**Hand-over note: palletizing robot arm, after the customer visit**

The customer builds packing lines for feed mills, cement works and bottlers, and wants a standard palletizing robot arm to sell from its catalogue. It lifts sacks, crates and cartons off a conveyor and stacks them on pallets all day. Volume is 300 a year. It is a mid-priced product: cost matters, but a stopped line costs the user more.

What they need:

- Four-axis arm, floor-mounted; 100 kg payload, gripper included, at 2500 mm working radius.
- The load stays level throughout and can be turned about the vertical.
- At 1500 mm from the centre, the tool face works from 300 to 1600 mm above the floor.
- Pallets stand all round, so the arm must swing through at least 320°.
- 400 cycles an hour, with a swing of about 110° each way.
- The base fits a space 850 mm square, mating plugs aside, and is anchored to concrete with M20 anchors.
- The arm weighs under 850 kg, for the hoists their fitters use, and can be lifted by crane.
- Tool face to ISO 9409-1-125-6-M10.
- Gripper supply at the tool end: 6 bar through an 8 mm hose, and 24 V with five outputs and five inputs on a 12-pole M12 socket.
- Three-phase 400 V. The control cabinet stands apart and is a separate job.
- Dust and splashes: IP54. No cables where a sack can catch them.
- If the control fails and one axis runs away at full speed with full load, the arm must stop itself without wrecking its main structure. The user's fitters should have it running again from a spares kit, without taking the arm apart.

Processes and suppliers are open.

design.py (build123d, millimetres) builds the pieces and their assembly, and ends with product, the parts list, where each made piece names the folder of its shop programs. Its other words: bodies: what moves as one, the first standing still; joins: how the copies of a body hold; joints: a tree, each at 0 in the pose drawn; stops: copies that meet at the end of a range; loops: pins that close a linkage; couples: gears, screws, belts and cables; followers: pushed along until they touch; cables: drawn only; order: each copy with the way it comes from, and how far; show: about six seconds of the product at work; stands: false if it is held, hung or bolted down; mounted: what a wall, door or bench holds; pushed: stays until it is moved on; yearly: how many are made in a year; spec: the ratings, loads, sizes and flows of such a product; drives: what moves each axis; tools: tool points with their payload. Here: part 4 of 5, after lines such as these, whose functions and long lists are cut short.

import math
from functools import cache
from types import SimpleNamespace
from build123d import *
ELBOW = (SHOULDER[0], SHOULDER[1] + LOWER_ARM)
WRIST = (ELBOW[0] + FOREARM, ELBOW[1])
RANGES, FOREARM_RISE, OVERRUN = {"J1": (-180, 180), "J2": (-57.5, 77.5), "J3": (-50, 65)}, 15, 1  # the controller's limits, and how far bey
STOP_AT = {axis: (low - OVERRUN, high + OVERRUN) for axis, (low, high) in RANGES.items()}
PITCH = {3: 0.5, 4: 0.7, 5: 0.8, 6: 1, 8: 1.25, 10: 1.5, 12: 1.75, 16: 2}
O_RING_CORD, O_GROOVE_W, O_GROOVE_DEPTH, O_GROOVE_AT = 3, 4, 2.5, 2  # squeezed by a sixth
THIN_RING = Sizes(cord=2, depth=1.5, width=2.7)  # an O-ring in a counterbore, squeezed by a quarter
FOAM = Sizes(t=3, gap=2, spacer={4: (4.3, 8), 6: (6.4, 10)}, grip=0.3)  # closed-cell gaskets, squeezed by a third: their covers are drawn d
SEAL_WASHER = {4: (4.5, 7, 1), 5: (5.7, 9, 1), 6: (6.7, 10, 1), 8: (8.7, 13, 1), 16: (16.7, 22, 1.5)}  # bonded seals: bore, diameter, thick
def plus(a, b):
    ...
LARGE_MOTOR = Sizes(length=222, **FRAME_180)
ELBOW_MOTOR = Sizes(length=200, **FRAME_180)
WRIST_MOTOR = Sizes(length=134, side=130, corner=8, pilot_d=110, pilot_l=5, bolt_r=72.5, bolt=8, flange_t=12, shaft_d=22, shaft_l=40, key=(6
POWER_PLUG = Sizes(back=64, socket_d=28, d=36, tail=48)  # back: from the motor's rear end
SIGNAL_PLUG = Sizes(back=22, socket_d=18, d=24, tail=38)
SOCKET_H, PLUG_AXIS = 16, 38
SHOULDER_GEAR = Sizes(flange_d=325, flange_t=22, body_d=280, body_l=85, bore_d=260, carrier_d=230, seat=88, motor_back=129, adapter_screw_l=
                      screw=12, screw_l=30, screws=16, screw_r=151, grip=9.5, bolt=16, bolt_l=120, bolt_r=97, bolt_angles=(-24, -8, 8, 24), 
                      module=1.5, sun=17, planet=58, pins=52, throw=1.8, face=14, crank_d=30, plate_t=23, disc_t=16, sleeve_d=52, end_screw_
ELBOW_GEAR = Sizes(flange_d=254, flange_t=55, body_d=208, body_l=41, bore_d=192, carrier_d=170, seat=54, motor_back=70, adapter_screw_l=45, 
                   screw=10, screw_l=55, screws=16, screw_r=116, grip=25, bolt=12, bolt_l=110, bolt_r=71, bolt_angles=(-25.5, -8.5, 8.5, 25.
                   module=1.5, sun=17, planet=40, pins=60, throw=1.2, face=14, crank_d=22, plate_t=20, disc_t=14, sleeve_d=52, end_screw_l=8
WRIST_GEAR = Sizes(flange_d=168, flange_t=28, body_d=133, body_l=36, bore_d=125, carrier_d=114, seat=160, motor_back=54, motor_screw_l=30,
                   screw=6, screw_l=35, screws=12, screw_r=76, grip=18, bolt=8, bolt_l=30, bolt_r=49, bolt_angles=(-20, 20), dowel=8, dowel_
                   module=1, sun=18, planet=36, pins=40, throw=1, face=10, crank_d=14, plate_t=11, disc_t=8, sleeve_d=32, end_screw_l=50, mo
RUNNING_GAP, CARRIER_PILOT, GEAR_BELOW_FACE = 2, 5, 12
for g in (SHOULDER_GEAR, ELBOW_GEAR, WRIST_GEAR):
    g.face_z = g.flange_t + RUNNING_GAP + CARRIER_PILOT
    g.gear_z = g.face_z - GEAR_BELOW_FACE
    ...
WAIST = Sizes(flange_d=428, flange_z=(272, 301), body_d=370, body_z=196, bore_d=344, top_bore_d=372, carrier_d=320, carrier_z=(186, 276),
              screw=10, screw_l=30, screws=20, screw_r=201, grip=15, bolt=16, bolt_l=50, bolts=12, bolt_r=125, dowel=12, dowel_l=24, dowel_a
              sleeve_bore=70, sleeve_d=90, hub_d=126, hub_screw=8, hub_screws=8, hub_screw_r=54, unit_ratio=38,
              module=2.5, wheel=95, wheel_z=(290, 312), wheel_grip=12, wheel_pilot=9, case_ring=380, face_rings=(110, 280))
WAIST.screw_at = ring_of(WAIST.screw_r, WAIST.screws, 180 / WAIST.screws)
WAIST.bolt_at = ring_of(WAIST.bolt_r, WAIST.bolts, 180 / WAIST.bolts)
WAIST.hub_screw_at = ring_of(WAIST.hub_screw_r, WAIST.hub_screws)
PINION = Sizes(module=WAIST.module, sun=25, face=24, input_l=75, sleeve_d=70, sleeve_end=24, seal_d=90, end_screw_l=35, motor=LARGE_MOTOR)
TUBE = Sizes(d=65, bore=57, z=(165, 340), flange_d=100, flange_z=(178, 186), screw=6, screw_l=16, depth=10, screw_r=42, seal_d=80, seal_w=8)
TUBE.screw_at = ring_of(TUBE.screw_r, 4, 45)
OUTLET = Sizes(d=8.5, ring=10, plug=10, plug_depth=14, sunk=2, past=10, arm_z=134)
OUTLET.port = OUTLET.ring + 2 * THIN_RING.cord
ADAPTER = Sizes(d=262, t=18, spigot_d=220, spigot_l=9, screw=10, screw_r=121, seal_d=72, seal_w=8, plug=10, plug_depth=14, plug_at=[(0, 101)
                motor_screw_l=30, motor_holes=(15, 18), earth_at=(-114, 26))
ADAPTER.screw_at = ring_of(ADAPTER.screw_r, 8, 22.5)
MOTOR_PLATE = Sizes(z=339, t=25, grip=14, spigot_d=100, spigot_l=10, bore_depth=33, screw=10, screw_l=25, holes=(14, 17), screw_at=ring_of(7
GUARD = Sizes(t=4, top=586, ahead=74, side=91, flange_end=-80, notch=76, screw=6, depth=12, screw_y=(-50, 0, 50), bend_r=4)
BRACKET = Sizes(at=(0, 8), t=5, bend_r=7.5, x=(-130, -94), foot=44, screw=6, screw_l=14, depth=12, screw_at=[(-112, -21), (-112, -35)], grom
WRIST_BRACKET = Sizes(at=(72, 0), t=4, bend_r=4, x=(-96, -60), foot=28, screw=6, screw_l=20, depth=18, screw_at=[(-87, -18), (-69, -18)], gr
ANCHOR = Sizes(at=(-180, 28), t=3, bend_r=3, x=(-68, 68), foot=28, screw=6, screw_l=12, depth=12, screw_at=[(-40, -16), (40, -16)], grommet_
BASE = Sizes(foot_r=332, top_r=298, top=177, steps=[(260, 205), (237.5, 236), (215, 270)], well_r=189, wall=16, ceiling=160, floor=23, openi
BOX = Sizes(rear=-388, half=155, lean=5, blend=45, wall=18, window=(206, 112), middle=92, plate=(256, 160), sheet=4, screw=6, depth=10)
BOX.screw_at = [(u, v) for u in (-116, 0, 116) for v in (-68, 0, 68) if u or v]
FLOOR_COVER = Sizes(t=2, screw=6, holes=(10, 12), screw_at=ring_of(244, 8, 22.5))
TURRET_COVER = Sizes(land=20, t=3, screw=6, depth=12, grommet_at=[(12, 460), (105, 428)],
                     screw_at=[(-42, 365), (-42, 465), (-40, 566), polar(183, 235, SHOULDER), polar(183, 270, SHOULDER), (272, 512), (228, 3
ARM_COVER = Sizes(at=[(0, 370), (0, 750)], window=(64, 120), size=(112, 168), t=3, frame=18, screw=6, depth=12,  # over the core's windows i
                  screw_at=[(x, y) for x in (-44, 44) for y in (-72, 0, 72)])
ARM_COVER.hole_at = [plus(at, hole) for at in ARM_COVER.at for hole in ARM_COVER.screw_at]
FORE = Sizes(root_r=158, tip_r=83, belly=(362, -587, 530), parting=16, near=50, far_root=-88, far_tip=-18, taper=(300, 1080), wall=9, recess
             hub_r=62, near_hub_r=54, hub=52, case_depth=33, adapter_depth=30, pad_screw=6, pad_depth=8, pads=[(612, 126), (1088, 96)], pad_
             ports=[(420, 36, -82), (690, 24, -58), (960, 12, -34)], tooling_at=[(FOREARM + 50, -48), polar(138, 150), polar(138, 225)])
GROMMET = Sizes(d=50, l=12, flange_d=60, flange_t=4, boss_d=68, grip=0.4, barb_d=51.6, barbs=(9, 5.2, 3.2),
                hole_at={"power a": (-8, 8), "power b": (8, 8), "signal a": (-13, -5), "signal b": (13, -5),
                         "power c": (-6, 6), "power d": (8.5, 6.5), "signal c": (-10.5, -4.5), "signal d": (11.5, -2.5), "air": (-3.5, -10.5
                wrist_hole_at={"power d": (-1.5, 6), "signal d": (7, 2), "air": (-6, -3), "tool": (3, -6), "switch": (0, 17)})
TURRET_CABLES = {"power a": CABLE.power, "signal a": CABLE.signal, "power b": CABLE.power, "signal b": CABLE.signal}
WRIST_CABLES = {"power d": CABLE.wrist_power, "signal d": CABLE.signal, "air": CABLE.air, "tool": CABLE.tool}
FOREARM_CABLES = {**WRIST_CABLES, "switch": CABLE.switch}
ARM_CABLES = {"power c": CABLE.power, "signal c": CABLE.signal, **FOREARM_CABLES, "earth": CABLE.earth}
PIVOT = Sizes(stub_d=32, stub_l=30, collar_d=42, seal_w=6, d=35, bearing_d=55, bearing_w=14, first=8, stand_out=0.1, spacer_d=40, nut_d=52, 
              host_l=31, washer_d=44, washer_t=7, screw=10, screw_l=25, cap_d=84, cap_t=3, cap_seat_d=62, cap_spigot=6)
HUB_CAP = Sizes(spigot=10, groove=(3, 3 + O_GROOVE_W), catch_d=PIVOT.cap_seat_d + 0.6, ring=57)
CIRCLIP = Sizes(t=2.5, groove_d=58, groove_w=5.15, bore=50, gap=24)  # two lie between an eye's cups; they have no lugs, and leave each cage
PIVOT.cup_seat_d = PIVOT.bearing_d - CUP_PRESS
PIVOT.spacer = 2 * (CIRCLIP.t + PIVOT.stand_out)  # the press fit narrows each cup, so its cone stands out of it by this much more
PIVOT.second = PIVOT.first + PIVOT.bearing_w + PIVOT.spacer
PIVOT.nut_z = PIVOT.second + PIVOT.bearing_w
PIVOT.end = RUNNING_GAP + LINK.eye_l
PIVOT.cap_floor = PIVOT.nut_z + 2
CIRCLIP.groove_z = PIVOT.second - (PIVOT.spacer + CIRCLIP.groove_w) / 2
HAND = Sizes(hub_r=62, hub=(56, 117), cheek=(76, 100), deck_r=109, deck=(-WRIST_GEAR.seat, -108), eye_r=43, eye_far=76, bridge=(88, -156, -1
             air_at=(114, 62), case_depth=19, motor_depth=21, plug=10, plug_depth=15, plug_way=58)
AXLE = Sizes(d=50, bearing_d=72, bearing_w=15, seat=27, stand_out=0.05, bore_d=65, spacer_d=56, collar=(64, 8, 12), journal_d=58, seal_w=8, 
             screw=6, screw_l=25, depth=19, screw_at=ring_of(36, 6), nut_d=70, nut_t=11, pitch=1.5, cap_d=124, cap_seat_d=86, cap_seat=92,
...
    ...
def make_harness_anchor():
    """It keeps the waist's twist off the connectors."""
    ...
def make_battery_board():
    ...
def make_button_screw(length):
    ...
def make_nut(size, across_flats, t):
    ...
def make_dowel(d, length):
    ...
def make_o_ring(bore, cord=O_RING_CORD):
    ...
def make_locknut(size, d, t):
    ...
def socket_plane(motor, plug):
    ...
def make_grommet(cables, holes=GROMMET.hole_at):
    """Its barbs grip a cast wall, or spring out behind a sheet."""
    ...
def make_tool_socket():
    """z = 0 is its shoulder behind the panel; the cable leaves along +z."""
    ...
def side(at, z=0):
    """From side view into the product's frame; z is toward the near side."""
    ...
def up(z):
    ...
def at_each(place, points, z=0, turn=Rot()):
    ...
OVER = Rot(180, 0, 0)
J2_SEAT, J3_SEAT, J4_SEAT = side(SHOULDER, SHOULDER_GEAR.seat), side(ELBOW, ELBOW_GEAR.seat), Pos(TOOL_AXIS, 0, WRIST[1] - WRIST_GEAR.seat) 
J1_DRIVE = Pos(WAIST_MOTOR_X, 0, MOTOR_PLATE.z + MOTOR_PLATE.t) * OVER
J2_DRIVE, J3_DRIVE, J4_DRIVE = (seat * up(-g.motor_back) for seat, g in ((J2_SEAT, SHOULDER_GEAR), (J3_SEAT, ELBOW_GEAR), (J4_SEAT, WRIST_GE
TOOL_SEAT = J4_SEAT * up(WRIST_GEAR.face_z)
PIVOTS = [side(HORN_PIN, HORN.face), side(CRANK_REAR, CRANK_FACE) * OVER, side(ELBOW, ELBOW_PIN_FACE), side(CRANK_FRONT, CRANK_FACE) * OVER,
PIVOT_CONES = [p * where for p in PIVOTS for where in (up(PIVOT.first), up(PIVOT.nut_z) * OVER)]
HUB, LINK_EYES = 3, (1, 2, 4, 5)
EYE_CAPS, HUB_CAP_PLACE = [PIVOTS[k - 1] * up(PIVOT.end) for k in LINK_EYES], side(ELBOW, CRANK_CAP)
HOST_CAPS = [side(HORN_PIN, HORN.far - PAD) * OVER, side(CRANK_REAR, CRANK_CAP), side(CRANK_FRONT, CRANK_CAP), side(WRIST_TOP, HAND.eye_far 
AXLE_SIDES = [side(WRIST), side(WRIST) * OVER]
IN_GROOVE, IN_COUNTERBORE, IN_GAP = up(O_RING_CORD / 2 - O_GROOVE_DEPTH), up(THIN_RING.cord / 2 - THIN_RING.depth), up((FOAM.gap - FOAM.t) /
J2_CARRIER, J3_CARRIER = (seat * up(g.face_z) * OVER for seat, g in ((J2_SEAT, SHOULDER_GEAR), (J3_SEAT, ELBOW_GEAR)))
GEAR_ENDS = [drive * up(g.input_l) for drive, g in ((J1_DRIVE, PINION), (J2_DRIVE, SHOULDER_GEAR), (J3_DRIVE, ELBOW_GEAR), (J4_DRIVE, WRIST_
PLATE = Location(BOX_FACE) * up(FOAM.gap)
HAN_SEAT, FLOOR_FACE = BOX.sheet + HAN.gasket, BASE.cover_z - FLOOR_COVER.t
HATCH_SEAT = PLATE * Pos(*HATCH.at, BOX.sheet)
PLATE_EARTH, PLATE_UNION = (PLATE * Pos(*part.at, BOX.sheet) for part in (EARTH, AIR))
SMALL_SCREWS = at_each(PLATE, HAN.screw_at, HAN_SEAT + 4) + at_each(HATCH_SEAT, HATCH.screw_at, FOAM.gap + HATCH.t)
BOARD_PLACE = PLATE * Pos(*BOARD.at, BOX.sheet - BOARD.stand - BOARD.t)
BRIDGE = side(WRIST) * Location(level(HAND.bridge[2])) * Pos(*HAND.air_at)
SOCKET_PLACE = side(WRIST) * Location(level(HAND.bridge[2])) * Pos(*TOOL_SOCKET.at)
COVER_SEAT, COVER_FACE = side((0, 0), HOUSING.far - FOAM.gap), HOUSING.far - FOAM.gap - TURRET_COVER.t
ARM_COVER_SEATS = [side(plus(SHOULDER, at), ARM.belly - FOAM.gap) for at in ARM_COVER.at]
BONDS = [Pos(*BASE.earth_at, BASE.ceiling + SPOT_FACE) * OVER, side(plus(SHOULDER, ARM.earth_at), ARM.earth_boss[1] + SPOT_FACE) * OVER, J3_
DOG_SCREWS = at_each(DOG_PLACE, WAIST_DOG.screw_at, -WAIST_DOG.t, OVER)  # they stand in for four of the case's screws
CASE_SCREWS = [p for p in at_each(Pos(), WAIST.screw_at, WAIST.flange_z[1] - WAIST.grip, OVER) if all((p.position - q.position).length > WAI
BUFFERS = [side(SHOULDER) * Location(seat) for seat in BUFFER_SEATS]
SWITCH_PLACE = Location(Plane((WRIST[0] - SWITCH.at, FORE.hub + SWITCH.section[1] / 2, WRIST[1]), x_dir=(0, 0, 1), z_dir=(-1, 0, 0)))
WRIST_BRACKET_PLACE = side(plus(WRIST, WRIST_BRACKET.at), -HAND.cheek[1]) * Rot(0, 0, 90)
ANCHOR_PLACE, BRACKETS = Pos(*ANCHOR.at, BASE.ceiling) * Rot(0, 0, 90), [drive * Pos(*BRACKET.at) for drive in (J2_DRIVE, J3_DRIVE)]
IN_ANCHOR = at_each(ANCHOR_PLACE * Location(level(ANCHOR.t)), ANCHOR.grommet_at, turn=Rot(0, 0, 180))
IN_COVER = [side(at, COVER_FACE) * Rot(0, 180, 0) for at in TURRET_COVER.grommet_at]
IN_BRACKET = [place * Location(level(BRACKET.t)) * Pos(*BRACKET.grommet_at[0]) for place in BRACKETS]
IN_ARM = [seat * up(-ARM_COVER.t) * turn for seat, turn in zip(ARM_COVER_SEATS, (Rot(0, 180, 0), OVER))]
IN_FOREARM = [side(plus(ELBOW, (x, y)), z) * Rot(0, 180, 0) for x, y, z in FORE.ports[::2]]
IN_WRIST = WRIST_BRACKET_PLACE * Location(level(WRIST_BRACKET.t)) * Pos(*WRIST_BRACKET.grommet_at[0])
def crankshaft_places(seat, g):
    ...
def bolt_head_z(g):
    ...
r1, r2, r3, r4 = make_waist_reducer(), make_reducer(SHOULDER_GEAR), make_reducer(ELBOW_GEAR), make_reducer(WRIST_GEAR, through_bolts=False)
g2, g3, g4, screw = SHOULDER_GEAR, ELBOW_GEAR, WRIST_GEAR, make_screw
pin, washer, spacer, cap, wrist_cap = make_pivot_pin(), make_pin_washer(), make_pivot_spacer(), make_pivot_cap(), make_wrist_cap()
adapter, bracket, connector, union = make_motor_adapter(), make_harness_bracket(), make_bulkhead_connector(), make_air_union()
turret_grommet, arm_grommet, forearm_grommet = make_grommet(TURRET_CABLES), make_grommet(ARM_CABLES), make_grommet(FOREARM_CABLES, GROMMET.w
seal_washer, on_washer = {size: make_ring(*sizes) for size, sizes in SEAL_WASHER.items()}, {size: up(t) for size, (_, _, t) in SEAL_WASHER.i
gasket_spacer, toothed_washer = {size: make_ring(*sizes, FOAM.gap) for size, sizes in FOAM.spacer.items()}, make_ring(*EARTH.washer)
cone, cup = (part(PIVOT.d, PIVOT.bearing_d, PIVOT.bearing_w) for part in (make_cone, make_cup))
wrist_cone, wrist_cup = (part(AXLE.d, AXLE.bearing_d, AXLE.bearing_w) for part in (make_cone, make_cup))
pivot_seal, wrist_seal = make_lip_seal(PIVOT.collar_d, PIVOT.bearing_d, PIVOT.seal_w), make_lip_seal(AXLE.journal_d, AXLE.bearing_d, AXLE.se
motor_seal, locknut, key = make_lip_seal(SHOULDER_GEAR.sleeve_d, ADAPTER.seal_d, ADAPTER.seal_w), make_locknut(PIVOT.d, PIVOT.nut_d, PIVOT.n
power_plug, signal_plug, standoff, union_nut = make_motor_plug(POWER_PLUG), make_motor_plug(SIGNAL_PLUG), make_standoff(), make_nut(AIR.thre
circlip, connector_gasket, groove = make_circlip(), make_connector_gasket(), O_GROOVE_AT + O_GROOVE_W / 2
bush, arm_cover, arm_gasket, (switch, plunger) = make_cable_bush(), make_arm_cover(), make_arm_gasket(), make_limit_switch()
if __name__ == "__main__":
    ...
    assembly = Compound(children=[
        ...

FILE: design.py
        J2_SEAT * r2.carrier,  # Shoulder reducer carrier-1
        *[J2_SEAT * up(z) * r2.bearing for z in r2.bearing_z],  # Shoulder reducer bearing
        *[J2_SEAT * Pos(x, 0, z) * r2.disc for x, z in g2.disc_at],  # Shoulder reducer disc
        *[p * r2.crankshaft for p in crankshaft_places(J2_SEAT, g2)],  # Shoulder reducer crankshaft
        J2_SEAT * r2.seal_at * r2.seal,  # Shoulder reducer seal-1
        J2_SEAT * up(r2.o_ring_z) * r2.o_ring,  # Shoulder O-ring-1
        J2_CARRIER * IN_GROOVE * make_o_ring(g2.face_rings[0]),  # Shoulder inner O-ring-1
        J2_CARRIER * IN_GROOVE * make_o_ring(g2.face_rings[1]),  # Shoulder outer O-ring-1
        *[p * screw(g2.screw, g2.screw_l) for p in at_each(J2_SEAT, g2.screw_at, g2.grip)],  # Shoulder case screw
        *[p * screw(g2.bolt, g2.bolt_l) for p in at_each(J2_SEAT, g2.bolt_at, bolt_head_z(g2), OVER)],  # Shoulder carrier bolt
        J2_SEAT * Pos(*g2.dowel_at, g2.face_z - g2.dowel) * make_dowel(g2.dowel, g2.dowel_l),  # Shoulder dowel-1
        J2_DRIVE * make_shoulder_input_gear(),  # Shoulder input gear-1
        GEAR_ENDS[1] * on_washer[8] * screw(8, g2.end_screw_l),  # Shoulder gear screw-1

        J3_SEAT * r3.case,  # Elbow reducer case-1
        J3_SEAT * r3.carrier,  # Elbow reducer carrier-1
        *[J3_SEAT * up(z) * r3.bearing for z in r3.bearing_z],  # Elbow reducer bearing
        *[J3_SEAT * Pos(x, 0, z) * r3.disc for x, z in g3.disc_at],  # Elbow reducer disc
        *[p * r3.crankshaft for p in crankshaft_places(J3_SEAT, g3)],  # Elbow reducer crankshaft
        J3_SEAT * r3.seal_at * r3.seal,  # Elbow reducer seal-1
        J3_SEAT * up(r3.o_ring_z) * r3.o_ring,  # Elbow O-ring-1
        J3_CARRIER * IN_GROOVE * make_o_ring(g3.face_rings[0]),  # Elbow inner O-ring-1
        J3_CARRIER * IN_GROOVE * make_o_ring(g3.face_rings[1]),  # Elbow outer O-ring-1
        *[p * screw(g3.screw, g3.screw_l) for p in at_each(J3_SEAT, g3.screw_at, g3.grip)],  # Elbow case screw
        *[p * screw(g3.bolt, g3.bolt_l) for p in at_each(J3_SEAT, g3.bolt_at, bolt_head_z(g3), OVER)],  # Elbow carrier bolt
        J3_SEAT * Pos(*g3.dowel_at, g3.face_z - g3.dowel) * make_dowel(g3.dowel, g3.dowel_l),  # Elbow dowel-1
        J3_DRIVE * make_elbow_input_gear(),  # Elbow input gear-1
        GEAR_ENDS[2] * on_washer[8] * screw(8, g3.end_screw_l),  # Elbow gear screw-1

        J4_SEAT * r4.case,  # Wrist reducer case-1
        J4_SEAT * r4.carrier,  # Wrist reducer carrier-1
        *[J4_SEAT * up(z) * r4.bearing for z in r4.bearing_z],  # Wrist reducer bearing
        *[J4_SEAT * Pos(x, 0, z) * r4.disc for x, z in g4.disc_at],  # Wrist reducer disc
        *[p * r4.crankshaft for p in crankshaft_places(J4_SEAT, g4)],  # Wrist reducer crankshaft
        J4_SEAT * r4.seal_at * r4.seal,  # Wrist reducer seal-1
        J4_SEAT * up(r4.o_ring_z) * r4.o_ring,  # Wrist O-ring-1
        *[p * screw(g4.screw, g4.screw_l) for p in at_each(J4_SEAT, g4.screw_at, g4.grip)],  # Wrist case screw
        *[p * screw(g4.bolt, g4.bolt_l) for p in at_each(TOOL_SEAT, g4.bolt_at, FLANGE.grip)],  # Flange screw
        TOOL_SEAT * Pos(*g4.dowel_at, -g4.dowel) * make_dowel(g4.dowel, g4.dowel_l),  # Flange dowel-1
        J4_DRIVE * make_wrist_input_gear(),  # Wrist input gear-1
        GEAR_ENDS[3] * on_washer[5] * screw(5, g4.end_screw_l),  # Wrist gear screw-1

        *[p * pin for p in PIVOTS],  # Pivot pin
        *[p * up(-PIVOT.host_l - PIVOT.washer_t) * washer for p in PIVOTS],  # Pin washer
        *[p * up(-PIVOT.host_l - PIVOT.washer_t) * OVER * screw(PIVOT.screw, PIVOT.screw_l) for p in PIVOTS],  # Pin screw
        *[p * cone for p in PIVOT_CONES],  # Pivot bearing cone
        *[p * up(PIVOT.stand_out) * cup for p in PIVOT_CONES],  # Pivot bearing cup
        *[p * up(PIVOT.first + PIVOT.bearing_w) * spacer for p in PIVOTS],  # Pivot spacer
        *[p * up(PIVOT.first + PIVOT.bearing_w + PIVOT.stand_out + k * CIRCLIP.t) * Rot(0, 0, 180 * k) * circlip for p in PIVOTS for k in (0, 1)],  # Circlip
        *[p * up(RUNNING_GAP) * pivot_seal for p in PIVOTS],  # Pivot seal
        *[p * up(PIVOT.nut_z) * locknut for p in PIVOTS],  # Pivot locknut
        *[p * cap for p in EYE_CAPS + HOST_CAPS],  # Pivot cap
        HUB_CAP_PLACE * make_hub_cap(),  # Hub cap-1
        HUB_CAP_PLACE * up(-sum(HUB_CAP.groove) / 2) * make_o_ring(HUB_CAP.root_d),  # Hub O-ring-1
        side(WRIST) * make_wrist_shaft(),  # Wrist shaft-1
        *[p * screw(AXLE.screw, AXLE.screw_l) for p in at_each(side(WRIST), AXLE.screw_at, AXLE_TOP)],  # Wrist shaft screw
        side(WRIST) * make_wrist_spacer(),  # Wrist spacer-1
        AXLE_SIDES[1] * up(AXLE.cones[1]) * make_wrist_sleeve(),  # Wrist sleeve-1
        *[p * up(FORE.hub) * OVER * wrist_seal for p in AXLE_SIDES],  # Wrist seal
        *[p * up(AXLE.cones[1]) * OVER * wrist_cone for p in AXLE_SIDES],  # Wrist bearing cone
        *[p * up(AXLE.seat + AXLE.bearing_w) * OVER * wrist_cup for p in AXLE_SIDES],  # Wrist bearing cup
        AXLE_SIDES[1] * up(AXLE.sleeve_end) * make_locknut(AXLE.d, AXLE.nut_d, AXLE.nut_t),  # Wrist locknut-1
        *[p * up(HAND.hub[1]) * wrist_cap for p in AXLE_SIDES],  # Wrist cap

        Location(BOX_FACE) * IN_GAP * make_plate_gasket(),  # Plate gasket-1
        *[p * gasket_spacer[BOX.screw] for p in at_each(Location(BOX_FACE), BOX.screw_at)],  # Plate spacer
        PLATE * make_connector_plate(),  # Connector plate-1
        *[p * make_button_screw(14) for p in at_each(PLATE, BOX.screw_at, BOX.sheet)],  # Plate screw
        *[p * connector_gasket for p in at_each(PLATE, HAN.at, BOX.sheet)],  # Connector gasket
        PLATE * Pos(*HAN.at[0], HAN_SEAT) * connector,  # Power connector-1
        PLATE * Pos(*HAN.at[1], HAN_SEAT) * connector,  # Signal connector-1
        HATCH_SEAT * IN_GAP * make_hatch_gasket(),  # Hatch gasket-1
        *[p * gasket_spacer[HATCH.screw] for p in at_each(HATCH_SEAT, HATCH.screw_at)],  # Hatch spacer
        HATCH_SEAT * up(FOAM.gap) * make_battery_hatch(),  # Battery hatch-1
        *[p * seal_washer[HAN.screw] for p in SMALL_SCREWS],  # Small seal washer
        *[p * on_washer[HAN.screw] * screw(HAN.screw, 10) for p in SMALL_SCREWS],  # Small screw
        *[p * standoff for p in at_each(PLATE, BOARD.stand_at, BOX.sheet, OVER)],  # Standoff
        BOARD_PLACE * make_battery_board(),  # Battery board-1
        *[p * screw(3, 6) for p in at_each(BOARD_PLACE, BOARD.hole_at, 0, OVER)],  # Board screw
        PLATE_EARTH * seal_washer[EARTH.size],  # Earth seal washer-1
        PLATE_EARTH * on_washer[EARTH.size] * screw(EARTH.size, EARTH.length),  # Earth screw-1
        *[p * toothed_washer for p in (*BONDS, PLATE * Pos(*EARTH.at) * OVER)],  # Earth washer
        PLATE * Pos(*EARTH.at, -EARTH.washer[2]) * OVER * make_nut(EARTH.size, 10, 5.2),  # Earth nut-1
        *[p * up(EARTH.washer[2]) * screw(EARTH.size, EARTH.bond_l) for p in BONDS],  # Bonding screw
        PLATE_UNION * seal_washer[AIR.thread],  # Union seal washer-1
        *[p * union for p in (PLATE_UNION * on_washer[AIR.thread], BRIDGE)],  # Air union
        *[p * OVER * union_nut for p in (PLATE * Pos(*AIR.at), BRIDGE * up(HAND.bridge[1] - HAND.bridge[2]))],  # Union nut
        SOCKET_PLACE * make_tool_socket(),  # Tool socket-1
        SOCKET_PLACE * up(-TOOL_SOCKET.panel) * OVER * make_nut(TOOL_SOCKET.thread, *TOOL_SOCKET.nut),  # Socket nut-1
        ANCHOR_PLACE * make_harness_anchor(),  # Harness anchor-1
        *[p * screw(ANCHOR.screw, ANCHOR.screw_l) for p in at_each(ANCHOR_PLACE, ANCHOR.screw_at, -ANCHOR.t, OVER)],  # Anchor screw
        up(BASE.cover_z) * IN_GAP * make_floor_gasket(),  # Floor gasket-1
        up(FLOOR_FACE) * make_floor_cover(),  # Floor cover-1
        *[p * make_button_screw(10) for p in at_each(Pos(), FLOOR_COVER.screw_at, FLOOR_FACE, OVER)],  # Floor cover screw
        COVER_SEAT * IN_GAP * make_cover_gasket(),  # Cover gasket-1
        *[p * gasket_spacer[TURRET_COVER.screw] for p in at_each(COVER_SEAT, TURRET_COVER.screw_at)],  # Cover spacer
        side((0, 0), COVER_FACE) * make_turret_cover(),  # Turret cover-1
        *[p * make_button_screw(14) for p in at_each(side((0, 0)), TURRET_COVER.screw_at, COVER_FACE, OVER)],  # Turret cover screw
        *[p * IN_GAP * arm_gasket for p in ARM_COVER_SEATS],  # Arm gasket
        *[p * gasket_spacer[ARM_COVER.screw] for seat in ARM_COVER_SEATS for p in at_each(seat, ARM_COVER.screw_at)],  # Arm spacer
        *[p * up(-ARM_COVER.t) * arm_cover for p in ARM_COVER_SEATS],  # Arm cover
        *[p * make_button_screw(14) for seat in ARM_COVER_SEATS for p in at_each(seat, ARM_COVER.screw_at, -ARM_COVER.t, OVER)],  # Arm cover screw
        *[p * turret_grommet for p in (IN_ANCHOR[1], IN_COVER[1])],  # Turret grommet
        *[p * arm_grommet for p in (IN_ANCHOR[0], IN_COVER[0], IN_BRACKET[0], *IN_ARM, IN_BRACKET[1])],  # Arm grommet
        *[p * forearm_grommet for p in IN_FOREARM],  # Forearm grommet
        WRIST_BRACKET_PLACE * make_wrist_bracket(),  # Wrist bracket-1
        *[p * screw(WRIST_BRACKET.screw, WRIST_BRACKET.screw_l) for p in at_each(WRIST_BRACKET_PLACE, WRIST_BRACKET.screw_at, -WRIST_BRACKET.t, OVER)],  # Wrist bracket screw
        IN_WRIST * make_grommet(WRIST_CABLES, GROMMET.wrist_hole_at),  # Wrist grommet-1
        side(plus(ELBOW, FORE.ports[1][:2]), FORE.ports[1][2]) * OVER * make_grommet({}),  # Blanking plug-1
        side((0, 0)) * make_turret(),  # Turret-1
    ])


# ---- The product


def one(*names):
    return [f"{name}-1" for name in names]


def copies(name, last, first=1):
    return [f"{name}-{k}" for k in range(first, last + 1)]


def xyz(place, *at):
    return [round(v, 2) for v in (place * Pos(*at)).position]


def heading(place, *way):
    return [round(v, 4) for v in (place * Pos(*way)).position - place.position]


def thread(size, start, end, male=False, pitch=None):
    return {"male": male, "d": size, "pitch": pitch or PITCH[size], "from": list(start), "to": list(end)}


def threads_at(size, points, z0, z1):
    return [thread(size, (x, y, z0), (x, y, z1)) for x, y in points]


YELLOW, BLACK, STEEL, RUBBER = "#f4bb22 paint", "black paint", "steel", "black rubber"
IRON, GEAR_STEEL, SHEET_STEEL, PLATE_STEEL, BAR_ALLOY = "ductile iron", "case-hardening steel 16MnCr5", "steel DC01", "structural steel S355", "aluminium 6061-T6"
SHAFT_STEEL = "alloy steel 42CrMo4"  # as sold, about 30 HRC
LINK_IRON = "ductile iron EN-GJS-500-14"  # yields at 400 MPa; the rise stop's blow bends the rear link with 300
ALLOY = "aluminium A356"  # the foundry delivers it treated to T6, which is no step here
SOFT_ALLOY = "aluminium 1050-H14"  # yields at 110 MPa, and is crushed without cracking
GASKET = ("foam", RUBBER)  # closed-cell chloroprene
MADE = {
    "Base": ("cast iron", BLACK), "Turret": (IRON, YELLOW), "Lower arm": (IRON, YELLOW), "Forearm": (ALLOY, YELLOW), "Bell crank": (IRON, YELLOW), "Rear link": (LINK_IRON, YELLOW),
    "Upper link": (IRON, YELLOW), "Wrist": (ALLOY, YELLOW), "Tool flange": ("steel C45", "blackened steel"), "Arm boss cap": (BAR_ALLOY, YELLOW), "Turret boss cap": (BAR_ALLOY, YELLOW),
    "Centre gear": (GEAR_STEEL, STEEL), "Waist pinion": (GEAR_STEEL, STEEL), "Shoulder input gear": (GEAR_STEEL, STEEL), "Elbow input gear": (GEAR_STEEL, STEEL), "Wrist input gear": (GEAR_STEEL, STEEL),
    "Cable tube": (SHAFT_STEEL, "blackened steel"), "Waist motor plate": (BAR_ALLOY, BLACK), "Motor adapter": ("steel C45", "blackened steel"), "Motor guard": (PLATE_STEEL, YELLOW),
    "Harness bracket": (PLATE_STEEL, BLACK), "Pivot pin": (SHAFT_STEEL, STEEL), "Pin washer": (SHAFT_STEEL, "blackened steel"), "Pivot spacer": ("steel C45", STEEL), "Pivot cap": (BAR_ALLOY, YELLOW),
    "Wrist shaft": (SHAFT_STEEL, STEEL), "Wrist spacer": (SHAFT_STEEL, STEEL), "Wrist cap": (BAR_ALLOY, YELLOW), "Plate gasket": GASKET, "Connector plate": (PLATE_STEEL, BLACK),
    "Floor cover": (SHEET_STEEL, BLACK), "Turret cover": (SHEET_STEEL, YELLOW), "Cover gasket": GASKET, "Floor gasket": GASKET,
    "Battery board": ("FR4", "green plastic"), "Battery hatch": (SHEET_STEEL, BLACK), "Hatch gasket": GASKET, "Harness anchor": (SHEET_STEEL, BLACK),
    "Cable bush": ("acetal (POM)", "black plastic"), "Arm cover": (SHEET_STEEL, YELLOW), "Arm gasket": GASKET,
    "Waist stop block": (SHAFT_STEEL, "blackened steel"), "Waist stop dog": (SHAFT_STEEL, "blackened steel"), "Waist buffer": ("mild steel S235", "blackened steel"), "Waist stop cover": (SHEET_STEEL, BLACK),
    "Stop buffer": (SOFT_ALLOY, YELLOW), "Elbow buffer": (SOFT_ALLOY, YELLOW), "Wrist sleeve": (SHAFT_STEEL, STEEL), "Wrist bracket": (PLATE_STEEL, BLACK), "Hub cap": (BAR_ALLOY, YELLOW),
    "Stop pin": (SHAFT_STEEL, YELLOW), "Rise buffer": ("mild steel S235", "blackened steel"),
}
pieces = {name: {"folder": name.lower().replace(" ", "_"), "material": material, "finish": finish} for name, (material, finish) in MADE.items()}
pieces["Pivot pin"]["threads"] = [thread(PIVOT.d, (0, 0, PIVOT.end), (0, 0, PIVOT.nut_z + 2), True, PIVOT.pitch)]

# Socket screws from M6 up are of grade 12.9. Every screw is tightened to its torque with thread locker, except those of the earth, which sit on toothed washers.
# Those in forearm and wrist have 2.25 to 3 diameters of thread and get the torque of grade 10.9. The alloy strips at 1.9 times that preload or more in T6, and at 1.25 times as cast.
SOCKET_SCREWS = {
    "Waist case screw": (WAIST.screw, WAIST.screw_l), "Waist carrier bolt": (WAIST.bolt, WAIST.bolt_l), "Centre gear screw": (WAIST.hub_screw, 25), "Tube screw": (TUBE.screw, TUBE.screw_l),
    "Motor plate screw": (MOTOR_PLATE.screw, MOTOR_PLATE.screw_l), "Pinion screw": (8, PINION.end_screw_l), "Waist motor screw": (12, MOTOR_PLATE.motor_screw_l), "Motor screw": (12, ADAPTER.motor_screw_l),
    "Wrist motor screw": (8, WRIST_GEAR.motor_screw_l), "Waist stop screw": (WAIST.screw, WAIST_DOG.screw_l), "Buffer screw": (SLUG.screw, SLUG.screw_l), "Switch screw": (SWITCH.screw, SWITCH.screw_l),
    "Wrist shaft screw": (AXLE.screw, AXLE.screw_l), "Wrist bracket screw": (WRIST_BRACKET.screw, WRIST_BRACKET.screw_l),
    "Bracket screw": (BRACKET.screw, BRACKET.screw_l), "Anchor screw": (ANCHOR.screw, ANCHOR.screw_l), "Flange screw": (WRIST_GEAR.bolt, WRIST_GEAR.bolt_l),
    "Pin screw": (PIVOT.screw, PIVOT.screw_l), "Small screw": (HAN.screw, 10), "Board screw": (3, 6), "Earth screw": (EARTH.size, EARTH.length), "Bonding screw": (EARTH.size, EARTH.bond_l),
}
O_RINGS = {"Waist": WAIST.case_ring, "Waist inner": WAIST.face_rings[0], "Waist outer": WAIST.face_rings[1], "Tube": TUBE.d,
           "Plate": MOTOR_PLATE.spigot_d - 2 * O_GROOVE_DEPTH, "Adapter": ADAPTER.spigot_d - 2 * O_GROOVE_DEPTH, "Hub": HUB_CAP.ring}
GEARED = {"Shoulder": SHOULDER_GEAR, "Elbow": ELBOW_GEAR, "Wrist": WRIST_GEAR}
for joint, g in GEARED.items():
    SOCKET_SCREWS |= {f"{joint} case screw": (g.screw, g.screw_l), f"{joint} gear screw": (g.motor.end_screw, g.end_screw_l)}
    O_RINGS[joint] = g.body_d - 2 * O_GROOVE_DEPTH
    if joint != "Wrist":
        SOCKET_SCREWS |= {f"{joint} carrier bolt": (g.bolt, g.bolt_l), f"{joint} adapter screw": (ADAPTER.screw, g.adapter_screw_l)}
        O_RINGS |= {f"{joint} inner": g.face_rings[0], f"{joint} outer": g.face_rings[1]}
    pieces["Flange dowel" if joint == "Wrist" else f"{joint} dowel"] = {"bought": f"ISO2338 {g.dowel}x{g.dowel_l}"}
pieces |= {name: {"bought": f"ISO4762 M{size}x{length}"} for name, (size, length) in SOCKET_SCREWS.items()}
pieces |= {f"{name} O-ring": {"bought": f"ORING {bore:g}x{O_RING_CORD}"} for name, bore in O_RINGS.items()}
pieces["Shoulder case screw"]["finish"] = YELLOW


def servo(kw, torque, frame, brake):
    return (f"AC servo motor 400 V {kw} kW, {torque} N m at 1500 rpm, 3000 rpm at most, frame {frame}, with shaft seal, thermal protector (PTC), "
            f"24 V brake of {brake} N m and 23-bit absolute encoder")


LARGE_TORQUE, ELBOW_TORQUE, WRIST_TORQUE = 35, 28, 6
UNITS = {
    "Large motor": (servo(5.5, LARGE_TORQUE, 180, 50), dict(housing=5500, stator=10500, rotor=7000, bearing=400, brake=2900, encoder=300)),
    "Elbow motor": (servo(4.4, ELBOW_TORQUE, 180, 50), dict(housing=4900, stator=8500, rotor=5600, bearing=400, brake=2900, encoder=300)),
    "Wrist motor": (servo(1, WRIST_TORQUE, 130, 8), dict(housing=1900, stator=2500, rotor=1500, bearing=150, brake=1100, encoder=200)),
    "Waist reducer": ("hollow cycloidal reducer 428 mm, 3140 N m, 38:1", {"case": 17000, "carrier": 38000, "sleeve": 2300, "sleeve bearing": 300, "bearing": 1200, "disc": 3400, "seal": 150}),
    "Shoulder reducer": ("two-stage cycloidal reducer 325 mm, 4900 N m", dict(case=10500, carrier=22000, bearing=1500, disc=4200, crankshaft=1150, seal=120)),
    "Elbow reducer": ("two-stage cycloidal reducer 254 mm, 2450 N m", dict(case=9500, carrier=11500, bearing=700, disc=1900, crankshaft=500, seal=80)),
    "Wrist reducer": ("two-stage cycloidal reducer 168 mm, 410 N m", dict(case=2400, carrier=3200, bearing=110, disc=450, crankshaft=130, seal=30)),
}
LOOKS = {"housing": ("aluminium", BLACK), "case": (STEEL, YELLOW), "stator": (STEEL, "copper"), "seal": ("rubber NBR", RUBBER), "encoder": ("PBT-GF30", "dark grey plastic")}
for unit, (name, parts) in UNITS.items():
    for part, grams in parts.items():
        material, finish = LOOKS.get(part, (STEEL, STEEL))
        pieces[f"{unit} {part}"] = {"bought": name, "material": material, "finish": finish, "grams": grams}
for unit, m in (("Large motor", LARGE_MOTOR), ("Elbow motor", ELBOW_MOTOR), ("Wrist motor", WRIST_MOTOR)):
    pieces[f"{unit} rotor"]["threads"] = threads_at(m.end_screw, [(0, 0)], m.shaft_l, m.shaft_l - 22)
    pieces[f"{unit} housing"]["threads"] = [thread(p.socket_d, *(xyz(Location(socket_plane(m, p)), 0, 0, z) for z in (SOCKET_H, 1)), True, 1) for p in (POWER_PLUG, SIGNAL_PLUG)]
pieces["Waist reducer carrier"]["threads"] = threads_at(WAIST.bolt, WAIST.bolt_at, WAIST.carrier_z[0], WAIST.carrier_z[0] + 30)
pieces["Waist reducer sleeve"]["threads"] = threads_at(WAIST.hub_screw, WAIST.hub_screw_at, WAIST.wheel_z[0], WAIST.carrier_z[1] + 0.1)
pieces["Wrist reducer carrier"]["threads"] = threads_at(WRIST_GEAR.bolt, WRIST_GEAR.bolt_at, WRIST_GEAR.face_z, WRIST_GEAR.face_z - 18)


def bought(name, material, finish, grams, **more):
    return {"bought": name, "material": material, "finish": finish, "grams": grams, **more}


def lip_seal(bore, d, t, grams, grade="NBR"):
    """Those that run at a motor's speed are of FKM."""
    return bought(f"radial shaft seal {bore}x{d}x{t} {grade}", f"rubber {grade}", RUBBER, grams)


def bonded_seal(size, grams):
    return bought("bonded sealing washer {}x{}x{}".format(*SEAL_WASHER[size]), STEEL, STEEL, grams)


def spacer_ring(size, grams):
    return bought("spacer ring {}x{}x{}".format(*FOAM.spacer[size], FOAM.gap), STEEL, STEEL, grams)


def panel_nut(size, pitch, across_flats, t):
    return bought(f"panel nut M{size}x{pitch}, {across_flats} across flats", "brass", "nickel", 4, threads=[thread(size, (0, 0, 0), (0, 0, t), pitch=pitch)])


def cable_grommet(cables):
    return bought(f"slit grommet for a {GROMMET.d} mm hole, with strain relief for cables of {', '.join(map(str, cables.values()))} mm", "rubber NBR", RUBBER, 35)


LIMIT_SWITCH = f"safety limit switch 24 V 2 A, IP67, prewired, with a sprung roller plunger and two positive-opening contacts; opens at 1.4 mm of {SWITCH.travel} mm travel"
pieces |= {
    "Wrist motor O-ring": {"bought": f"ORING {WRIST_MOTOR.pilot_d}x{THIN_RING.cord}"}, "Flange O-ring": {"bought": f"ORING {FLANGE.passage_ring}x{THIN_RING.cord}"},
    "Outlet O-ring": {"bought": f"ORING {OUTLET.ring}x{THIN_RING.cord}"}, "Waist dowel": {"bought": f"ISO2338 {WAIST.dowel}x{WAIST.dowel_l}"},
    "Guard screw": {"bought": "ISO7380 M6x14"}, "Floor cover screw": {"bought": "ISO7380 M6x10"}, "Turret cover screw": {"bought": "ISO7380 M6x14"}, "Plate screw": {"bought": "ISO7380 M6x14"},
    "Arm cover screw": {"bought": "ISO7380 M6x14"}, "Stop cover screw": {"bought": "ISO7380 M6x12"}, "Waist buffer screw": {"bought": f"ISO10642 M{CUP.screw}x{CUP.screw_l}"},
    "Rise buffer screw": {"bought": f"ISO10642 M{RISE_CUP.screw}x{RISE_CUP.screw_l}"},
    "Grease plug": {"bought": "ISO4026 M10x10"}, "Drain plug": {"bought": "ISO4026 M16x16"}, "Flange plug": {"bought": "ISO4026 M8x8", "finish": "blackened steel"},  # set in thread sealant
    "Standoff": bought(f"blind self-clinching standoff M3 x {BOARD.stand}", STEEL, STEEL, 2, threads=[thread(3, (0, 0, BOARD.stand), (0, 0, BOARD.stand - STANDOFF_THREAD))]),
    "Gear seal washer": bonded_seal(8, 0.5), "Wrist gear seal washer": bonded_seal(5, 0.3), "Small seal washer": bonded_seal(HAN.screw, 0.2),
    "Earth seal washer": bonded_seal(EARTH.size, 0.3), "Union seal washer": bonded_seal(AIR.thread, 1.3),
    "Plate spacer": spacer_ring(BOX.screw, 0.7), "Cover spacer": spacer_ring(TURRET_COVER.screw, 0.7), "Arm spacer": spacer_ring(ARM_COVER.screw, 0.7), "Hatch spacer": spacer_ring(HATCH.screw, 0.6),
    "Earth nut": {"bought": "ISO4032 M6"}, "Union nut": panel_nut(AIR.thread, AIR.pitch, AIR.hex, AIR.nut_t), "Socket nut": panel_nut(TOOL_SOCKET.thread, TOOL_SOCKET.pitch, *TOOL_SOCKET.nut),
    "Circlip": bought("lugless circlip (snap ring) for bores 55x2.5", "spring steel", "blackened steel", 12, flexible=True),
    "Centre bearing inner ring": bought("ball bearing 61816 80x100x10", STEEL, STEEL, 80), "Centre bearing outer ring": bought("ball bearing 61816 80x100x10", STEEL, STEEL, 70),
    "Limit switch body": bought(LIMIT_SWITCH, "zinc", "dark grey paint", 110), "Limit switch plunger": bought(LIMIT_SWITCH, STEEL, STEEL, 20),
    "Connector gasket": bought("flange gasket for a bulkhead connector size 16 B", "rubber NBR", RUBBER, 2),
    "Earth washer": bought("toothed lock washer DIN 6797 A 6.4", STEEL, STEEL, 0.3),
    "Motor key": bought("parallel key DIN 6885 A 10x8x36", STEEL, STEEL, 21), "Wrist motor key": bought("parallel key DIN 6885 A 6x6x25", STEEL, STEEL, 7),
    "Tube seal": lip_seal(TUBE.d, TUBE.seal_d, TUBE.seal_w, 25), "Pinion seal": lip_seal(PINION.sleeve_d, PINION.seal_d, ADAPTER.seal_w, 35, "FKM"),
    "Motor seal": lip_seal(SHOULDER_GEAR.sleeve_d, ADAPTER.seal_d, ADAPTER.seal_w, 25, "FKM"),
    "Pivot seal": lip_seal(PIVOT.collar_d, PIVOT.bearing_d, PIVOT.seal_w, 10), "Wrist seal": lip_seal(AXLE.journal_d, AXLE.bearing_d, AXLE.seal_w, 18),
    "Pivot bearing cone": bought("tapered roller bearing 32907 35x55x14", STEEL, STEEL, 80), "Pivot bearing cup": bought("tapered roller bearing 32907 35x55x14", STEEL, STEEL, 40),
    "Wrist bearing cone": bought("tapered roller bearing 32910 50x72x15", STEEL, STEEL, 125), "Wrist bearing cup": bought("tapered roller bearing 32910 50x72x15", STEEL, STEEL, 65),
    "Pivot locknut": bought("self-locking slotted nut M35x1.5", STEEL, STEEL, 53, threads=[thread(PIVOT.d, (0, 0, 0), (0, 0, PIVOT.nut_t), pitch=PIVOT.pitch)]),
    "Wrist locknut": bought("self-locking slotted nut M50x1.5", STEEL, STEEL, 148, threads=[thread(AXLE.d, (0, 0, 0), (0, 0, AXLE.nut_t), pitch=AXLE.pitch)]),
    "Power plug": bought("angled circular power plug, keyed, 630 V 40 A, 3 phases, earth and brake", "zinc", BLACK, 160, threads=[thread(POWER_PLUG.socket_d, (0, 0, 4), (0, 0, SOCKET_H), pitch=1)]),
    "Encoder plug": bought("angled circular signal plug, keyed, 10 poles", "zinc", BLACK, 70, threads=[thread(SIGNAL_PLUG.socket_d, (0, 0, 4), (0, 0, SOCKET_H), pitch=1)]),
    "Power connector": bought("heavy-duty modular bulkhead connector size 16 B, 690 V, earth and four modules of 3 x 40 A and 4 x 10 A", "aluminium", "dark grey paint", 320),
    "Signal connector": bought("heavy-duty modular bulkhead connector size 16 B, earth and four modules of 25 x 4 A", "aluminium", "dark grey paint", 290),
    "Tool socket": bought("panel socket M12 A-coded, 12 poles, 30 V 1.5 A, for rear mounting, M16x1.5", "brass", "nickel", 25,
                          threads=[thread(TOOL_SOCKET.thread, (0, 0, 0), (0, 0, -TOOL_SOCKET.length), True, TOOL_SOCKET.pitch)]),
    "Air union": bought("push-in bulkhead union for 8 mm hose, M16x1", "brass", "nickel", 40, threads=[thread(AIR.thread, (0, 0, 0), (0, 0, -AIR.length), True, AIR.pitch)]),
    "Turret grommet": cable_grommet(TURRET_CABLES), "Arm grommet": cable_grommet(ARM_CABLES), "Forearm grommet": cable_grommet(FOREARM_CABLES), "Wrist grommet": cable_grommet(WRIST_CABLES),
    "Blanking plug": bought(f"blanking plug for a {GROMMET.d} mm hole", "rubber NBR", RUBBER, 40),
}


def motor_case(unit, k=1):
    return [f"{unit} {part}-{k}" for part in ("housing", "stator", "brake", "encoder")] + copies(f"{unit} bearing", 2 * k, 2 * k - 1)


def reducer_case(joint):
    return one(f"{joint} reducer case", f"{joint} reducer seal") + copies(f"{joint} reducer bearing", 2)


def pin_side(k):
    return [f"{name}-{k}" for name in ("Pivot pin", "Pin washer", "Pin screw", "Pivot spacer", "Pivot locknut")] + copies("Pivot bearing cone", 2 * k, 2 * k - 1)


def eye_cap(k):
    return f"Pivot cap-{LINK_EYES.index(k) + 1}"


def pressed_in_eye(k):
    return [f"Pivot seal-{k}", *([] if k == HUB else [eye_cap(k)])] + copies("Pivot bearing cup", 2 * k, 2 * k - 1)


def eye_side(k):
    return copies("Circlip", 2 * k, 2 * k - 1) + pressed_in_eye(k)


def plugs(k):
    return [f"Power plug-{k}", f"Encoder plug-{k}"]


def adapter_set(k, joint):
    return ([f"Motor adapter-{k}", f"Adapter O-ring-{k}", f"Harness bracket-{k}", f"Motor seal-{k}"] + copies(f"{joint} adapter screw", 8) + copies("Bracket screw", 2 * k, 2 * k - 1)
            + copies("Grease plug", 2 * k + 2, 2 * k + 1) + copies("Motor screw", 4 * k, 4 * k - 3) + plugs(k + 1))


def face_rings(joint):
    return one(f"{joint} inner O-ring", f"{joint} outer O-ring")


def bond(k):
    return [f"Earth washer-{k}", f"Bonding screw-{k}"]


COVER_SCREWS, ARM_SCREWS, GUARD_SCREWS = len(TURRET_COVER.screw_at), len(ARM_COVER.screw_at), len(GUARD.screw_y)
SLUGS, AXLE_SCREWS = copies("Stop buffer", 2) + copies("Elbow buffer", 2), copies("Wrist shaft screw", len(AXLE.screw_at))
ROTORS = {"J1": ["Large motor rotor-1", "Motor key-1", "Waist pinion-1", "Gear seal washer-1", "Pinion screw-1"],
          "J2": ["Large motor rotor-2", "Motor key-2", "Shoulder input gear-1", "Gear seal washer-2", "Shoulder gear screw-1"],
          "J3": ["Elbow motor rotor-1", "Motor key-3", "Elbow input gear-1", "Gear seal washer-3", "Elbow gear screw-1"],
          "J4": ["Wrist motor rotor-1", "Wrist motor key-1", "Wrist input gear-1", "Wrist gear seal washer-1", "Wrist gear screw-1"]}
bodies = {
    "base": one("Base"),
    "turret": (one("Turret", "Turret boss cap", "Waist O-ring", "Tube seal", "Waist motor plate", "Plate O-ring", "Motor guard", "Pinion seal", "Shoulder O-ring", "Turret cover", "Cover gasket") + reducer_case("Waist")
               + reducer_case("Shoulder") + motor_case("Large motor", 1) + motor_case("Large motor", 2) + adapter_set(1, "Shoulder") + pin_side(1) + plugs(1) + ["Pivot cap-5"] + copies("Waist case screw", len(CASE_SCREWS))
               + copies("Motor plate screw", 4) + copies("Guard screw", GUARD_SCREWS) + copies("Waist motor screw", 4) + copies("Grease plug", 2) + copies("Shoulder case screw", SHOULDER_GEAR.screws)
               + copies("Turret cover screw", COVER_SCREWS) + copies("Cover spacer", COVER_SCREWS) + ["Turret grommet-2", "Cable bush-2"] + copies("Arm grommet", 3, 2)
               + one("Centre bearing outer ring", "Waist stop dog") + copies("Waist stop screw", len(DOG_SCREWS))),
    "lower arm": (one("Lower arm", "Arm boss cap", "Shoulder dowel", "Elbow dowel", "Shoulder reducer carrier", "Elbow reducer carrier") + pin_side(3)
                  + copies("Shoulder carrier bolt", 12) + copies("Elbow carrier bolt", 12) + copies("Arm grommet", 5, 4) + face_rings("Shoulder") + face_rings("Elbow") + bond(2)
                  + copies("Arm cover", 2) + copies("Arm gasket", 2) + copies("Arm spacer", 2 * ARM_SCREWS) + copies("Arm cover screw", 2 * ARM_SCREWS)
                  + copies("Grease plug", 9, 8) + copies("Outlet O-ring", 3, 2) + SLUGS + copies("Buffer screw", len(SLUGS))),
    "forearm": (one("Forearm", "Elbow O-ring", "Limit switch body", "Blanking plug", "Stop pin") + reducer_case("Elbow") + motor_case("Elbow motor") + adapter_set(2, "Elbow") + copies("Elbow case screw", ELBOW_GEAR.screws)
                + copies("Wrist seal", 2) + copies("Wrist bearing cup", 2) + copies("Switch screw", 2) + ["Arm grommet-6"] + copies("Forearm grommet", 2) + bond(3)),
    "crank": one("Bell crank", "Hub cap", "Hub O-ring", "Rise buffer", "Rise buffer screw") + eye_side(3) + pin_side(2) + pin_side(4) + copies("Pivot cap", 7, 6),
    "rear link": one("Rear link") + eye_side(1) + eye_side(2),
    "upper link": one("Upper link") + eye_side(4) + eye_side(5),
    "wrist": (one("Wrist", "Wrist O-ring", "Wrist motor O-ring") + reducer_case("Wrist") + motor_case("Wrist motor") + pin_side(5) + plugs(4) + ["Pivot cap-8", "Grease plug-7", "Air union-2", "Union nut-2"]
              + copies("Wrist case screw", WRIST_GEAR.screws) + copies("Wrist motor screw", 4) + copies("Wrist bearing cone", 2) + copies("Wrist cap", 2) + AXLE_SCREWS + copies("Wrist bracket screw", 2)
              + one("Tool socket", "Socket nut", "Wrist shaft", "Wrist spacer", "Wrist sleeve", "Wrist locknut", "Wrist bracket", "Wrist grommet")),
    "tool": one("Tool flange", "Flange dowel", "Flange plug", "Flange O-ring", "Wrist reducer carrier") + copies("Flange screw", 6),
    "centre gear": one("Centre gear", "Waist reducer sleeve", "Centre bearing inner ring") + copies("Centre gear screw", WAIST.hub_screws),
    "waist stop": one("Waist stop block"),
    "switch plunger": one("Limit switch plunger"),
    **{f"{axis} rotor": parts for axis, parts in ROTORS.items()},
}

X, Y, Z = [1, 0, 0], [0, 1, 0], [0, 0, 1]
REAR, NEAR, DOWN = [-1, 0, 0], [0, -1, 0], [0, 0, -1]


def hinge(name, on, moves, place, axis, **more):
    return {"name": name, "type": "hinge", "on": on, "moves": moves, "at": xyz(place, 0, 0, 0), "axis": axis, **more}


# The ranges are the controller's; J2 and J3 count forward and down.
joints = [
    hinge("J1", "base", "turret", up(WAIST.carrier_z[1]), Z, range=list(RANGES["J1"])),
    hinge("J2", "turret", "lower arm", J2_SEAT, Y, range=list(RANGES["J2"]), after={"J3": -FOREARM_RISE - RANGES["J2"][0]}),
    hinge("J3", "lower arm", "forearm", J3_SEAT, Y, range=list(RANGES["J3"]), after={"J2": -FOREARM_RISE - RANGES["J3"][0]}),
    hinge("wrist pivot", "forearm", "wrist", side(WRIST), Y),
    hinge("J4", "wrist", "tool", J4_SEAT, Z, range=[-360, 360]),
    hinge("crank pivot", "lower arm", "crank", PIVOTS[2] * up(PIVOT.second), Y),
    hinge("horn pivot", "turret", "rear link", PIVOTS[0] * up(PIVOT.second), Y),
    hinge("link pivot", "crank", "upper link", PIVOTS[3] * up(PIVOT.second), Y),
    hinge("centre gear", "turret", "centre gear", up(WAIST.wheel_z[0]), Z),
    hinge("J1 rotor", "turret", "J1 rotor", J1_DRIVE, Z),
    hinge("J2 rotor", "turret", "J2 rotor", J2_DRIVE, Y),
    hinge("J3 rotor", "forearm", "J3 rotor", J3_DRIVE, Y),
    hinge("J4 rotor", "wrist", "J4 rotor", J4_DRIVE, Z),
    hinge("waist stop", "base", "waist stop", up(TROUGH.z[0]), Z, range=[-WAIST_STOP.travel, WAIST_STOP.travel]),
    {"name": "limit switch", "type": "slide", "on": "forearm", "moves": "switch plunger", "at": xyz(SWITCH_PLACE, 0, 0, SWITCH.body[0]), "axis": REAR, "range": [0, SWITCH.travel]},
]
# Hard stops. J1's dog pushes its block against either cup, and stands there at 181 degrees.
# Whatever J2 and J3 are, the limit switch opens with the forearm 16 degrees above level, and its pin meets the crank's cup at 17: that is its angle to the level wrist too.
STOPS = {"J2": [["Turret-1", f"Stop buffer-{k}"] for k in (2, 1)], "J3": [["Forearm-1", f"Elbow buffer-{k}"] for k in (2, 1)]}
stops = [*({"joint": "waist stop", "at": way * WAIST_STOP.travel, "between": ["Waist stop block-1", f"Waist buffer-{k}"]} for k, way in enumerate((-1, 1), 1)),
         *({"joint": axis, "at": at, "between": pair} for axis, pairs in STOPS.items() for at, pair in zip(STOP_AT[axis], pairs)),
         {"joint": "wrist pivot", "at": RISE_STOP, "between": one("Stop pin", "Rise buffer")},
         *({"joint": "limit switch", "at": at, "between": one("Limit switch plunger", "Limit switch body")} for at in (0, SWITCH.travel))]
couples = [
    {"follows": "centre gear", "drive": "J1", "ratio": WAIST.unit_ratio, "between": ["Waist reducer sleeve-1", "Waist reducer carrier-1"], "unit": True},
    {"follows": "J1 rotor", "drive": "centre gear", "ratio": -WAIST.wheel / PINION.sun, "between": ["Waist pinion-1", "Centre gear-1"]},
]
for axis, joint, seat, carrier, way, sign in (("J2", "Shoulder", J2_SEAT, "lower arm", Y, 1), ("J3", "Elbow", J3_SEAT, "lower arm", Y, -1), ("J4", "Wrist", J4_SEAT, "tool", Z, 1)):
    g, output = GEARED[joint], f"{joint} reducer {'carrier' if sign > 0 else 'case'}-1"
    for k in (1, 2):
        bodies[f"{axis} disc {k}"] = [f"{joint} reducer disc-{k}"]
        couples.append({"follows": f"{axis} disc {k}", "drive": axis, "ratio": sign * g.pins, "between": [f"{joint} reducer disc-{k}", output], "unit": True})
    for k, place in enumerate(crankshaft_places(seat, g), 1):
        name, shaft = f"{axis} crankshaft {k}", f"{joint} reducer crankshaft-{k}"
        bodies[name] = [shaft]
        joints.append(hinge(name, carrier, name, place, way))
        couples.append({"follows": name, "drive": f"{axis} disc 1", "ratio": -1, "between": [shaft, f"{joint} reducer disc-1"], "unit": True})
    joints += [hinge(f"{axis} disc {k}", f"{axis} crankshaft 1", f"{axis} disc {k}", seat * Pos(g.crank_r + x, 0, z), way) for k, (x, z) in enumerate(g.disc_at, 1)]
    couples.append({"follows": f"{axis} rotor", "drive": axis, "ratio": sign * g.ratio, "between": [f"{joint} input gear-1", f"{joint} reducer crankshaft-1"], "planet": True})

PIN_HOSTS, EYES = one("Turret", "Bell crank", "Lower arm", "Bell crank", "Wrist"), one("Rear link", "Rear link", "Bell crank", "Upper link", "Upper link")

GROMMET_HOSTS = {"Turret grommet": one("Harness anchor", "Turret cover"), "Forearm grommet": one("Forearm", "Forearm"), "Wrist grommet": one("Wrist bracket"),
                 "Arm grommet": one("Harness anchor", "Turret cover", "Harness bracket") + copies("Arm cover", 2) + ["Harness bracket-2"]}
# Lip seals (oversize as sold), dowels (m6) and standoffs (clinched) are drawn at the size of their holes, and barbs hold the grommets
PRESSED = [
    *zip(copies("Pivot pin", 5), PIN_HOSTS), *((part, eye) for k, eye in enumerate(EYES, 1) for part in pressed_in_eye(k)), *zip(copies("Pivot cap", 8, 5), one("Turret", "Bell crank", "Bell crank", "Wrist")),
    *((f"{part}-{k}", f"{host}-1") for part, host in (("Wrist seal", "Forearm"), ("Wrist bearing cup", "Forearm"), ("Wrist cap", "Wrist")) for k in (1, 2)),
    *(pair for name, hosts in GROMMET_HOSTS.items() for pair in zip(copies(name, len(hosts)), hosts)),
    *zip(copies("Motor seal", 2), copies("Motor adapter", 2)), one("Pinion seal", "Waist motor plate"), *((part, "Connector plate-1") for part in copies("Standoff", 4)),
    one("Arm boss cap", "Lower arm"), one("Turret boss cap", "Turret"), one("Tube seal", "Turret"), one("Blanking plug", "Forearm"), one("Waist dowel", "Waist reducer carrier"),
    one("Shoulder dowel", "Shoulder reducer carrier"), one("Elbow dowel", "Elbow reducer carrier"), one("Flange dowel", "Wrist reducer carrier"),
    *zip(copies("Cable bush", 2), one("Base", "Turret")), one("Centre bearing inner ring", "Centre gear"), one("Stop pin", "Forearm"),
]


def put(what, way=None, travel=60, **more):
    return {"put": [what] if isinstance(what, str) else what, **({"from": way, "travel": travel} if way else {}), **more}


def built(name, steps, way, travel, **more):
    """Built on the bench, then put in as one."""
    return [{"group": name, "steps": steps}, put("@" + name, way, travel, **more)]


def back(way):
    return [-v for v in way]


def o_ring(name):
    return put(name, in_place="opened")


def pin_steps(k, way, cap=None):
    steps = [put(f"Pivot pin-{k}", way, 40), put(f"Pin washer-{k}", back(way)), put(f"Pin screw-{k}", back(way), 70)]
    return steps + [put(f"Pivot cap-{cap}", back(way), 20)] if cap else steps


def gasket_steps(name, spacers, way, k=1):
    return built(f"{name} gasket {k}", [put(f"{name} gasket-{k}"), put(copies(f"{name} spacer", k * spacers, (k - 1) * spacers + 1), way, 10)], way, 20)


def arm_cover_steps(k):
    return [*gasket_steps("Arm", ARM_SCREWS, Y, k), *built(f"arm cover {k}", [put(f"Arm cover-{k}"), put(f"Arm grommet-{k + 3}", Y, 20)], Y, 30),
            put(copies("Arm cover screw", k * ARM_SCREWS, (k - 1) * ARM_SCREWS + 1), Y, 30)]


def bond_steps(k, way, travel=30):
    return [put(name, way, travel) for name in bond(k)]


def eye_steps(k, way):
    """way: from the pin's collar through the eye. Only what is pressed in, or held behind the seal, goes in before the pin.
    With both cups pressed home, the outer cone is tried in and the gap between the cones is measured for their spacer; the cones are then packed with grease, and the seal follows."""
    first, second = 2 * k - 1, 2 * k
    return [put(f"Circlip-{first}", way, 50), put(f"Circlip-{second}", way, 50), put(f"Pivot bearing cup-{second}", way, 50),
            put([f"Pivot bearing cone-{first}", f"Pivot bearing cup-{first}"], back(way), 30), put(f"Pivot seal-{k}", back(way), 20)]


def hub_steps():
    """The forearm's hub: both cups are pressed home and the gap between the cones is measured; the spacer, ground to it, goes in with the cones, and the seals keep them there."""
    sides = ((1, NEAR), (2, Y))
    return [*(put(f"Wrist bearing cup-{k}", way, 40) for k, way in sides), put(["Wrist spacer-1"], NEAR, 100),
            *(put(f"{part}-{k}", way, 40) for k, way in sides for part in ("Wrist bearing cone", "Wrist seal"))]


def close_eye(k, way):
    """With the eye on its pin, which guides the spacer and the outer cone."""
    cap = built("hub cap", [put("Hub cap-1"), o_ring("Hub O-ring-1")], way, 20) if k == HUB else [put(eye_cap(k), way, 20)]
    return [put(f"Pivot spacer-{k}", way, 50), put(f"Pivot bearing cone-{2 * k}", way, 50), put(f"Pivot locknut-{k}", way, 40), *cap]


def buffer_steps():
    ways = [heading(place, 0, 0, 1) for place in BUFFERS]
    return [step for k, (slug, way) in enumerate(zip(SLUGS, ways), 1) for step in (put(slug, way, 20), put(f"Buffer screw-{k}", way, 60))]


def waist_stop_steps():
    """The cups can be changed with the turret in place."""
    return [put(one("Waist stop block") + copies("Waist buffer", 2), Z, 80), *(put(f"Waist buffer screw-{k}", heading(Location(seat), 0, 0, 1), 40) for k, seat in enumerate(CUP_SCREW_SEATS, 1)),
            put("Waist stop cover-1", Z, 30), put(copies("Stop cover screw", len(TROUGH.screw_at)), Z, 30)]


def reducer_unit(joint):
    inside = one("Waist reducer sleeve", "Waist reducer sleeve bearing") if joint == "Waist" else copies(f"{joint} reducer crankshaft", 3)
    return put(reducer_case(joint) + one(f"{joint} reducer carrier") + copies(f"{joint} reducer disc", 2) + inside)


def motor_steps(axis, unit, k, screws, way, travel):
    """way: from the flange toward the motor's back."""
    rotor, key, gear, washer, end_screw = ROTORS[axis]
    steps = [put(motor_case(unit, k) + [rotor]), put(key, X, 20), put(gear, back(way)), put(washer, back(way), 10), put(end_screw, back(way), 120)]
    return built(f"{axis} motor", steps, way, travel) + [put(screws, way, 270)]


def adapter_steps(k, joint, axis, unit, copy):
    steps = [put(f"Motor adapter-{k}"), o_ring(f"Adapter O-ring-{k}"), put(f"Motor seal-{k}", Y, 30), put(copies("Grease plug", 2 * k + 2, 2 * k + 1), Y, 20)]
    return [*built(f"{axis} adapter", steps, Y, 180), put(copies(f"{joint} adapter screw", 8), Y, 120), *motor_steps(axis, unit, copy, copies("Motor screw", 4 * k, 4 * k - 3), Y, 300),
            put(f"Harness bracket-{k}", Y, 260), put(copies("Bracket screw", 2 * k, 2 * k - 1), Y, 260), put(f"Arm grommet-{3 * k}", Z, 20)]
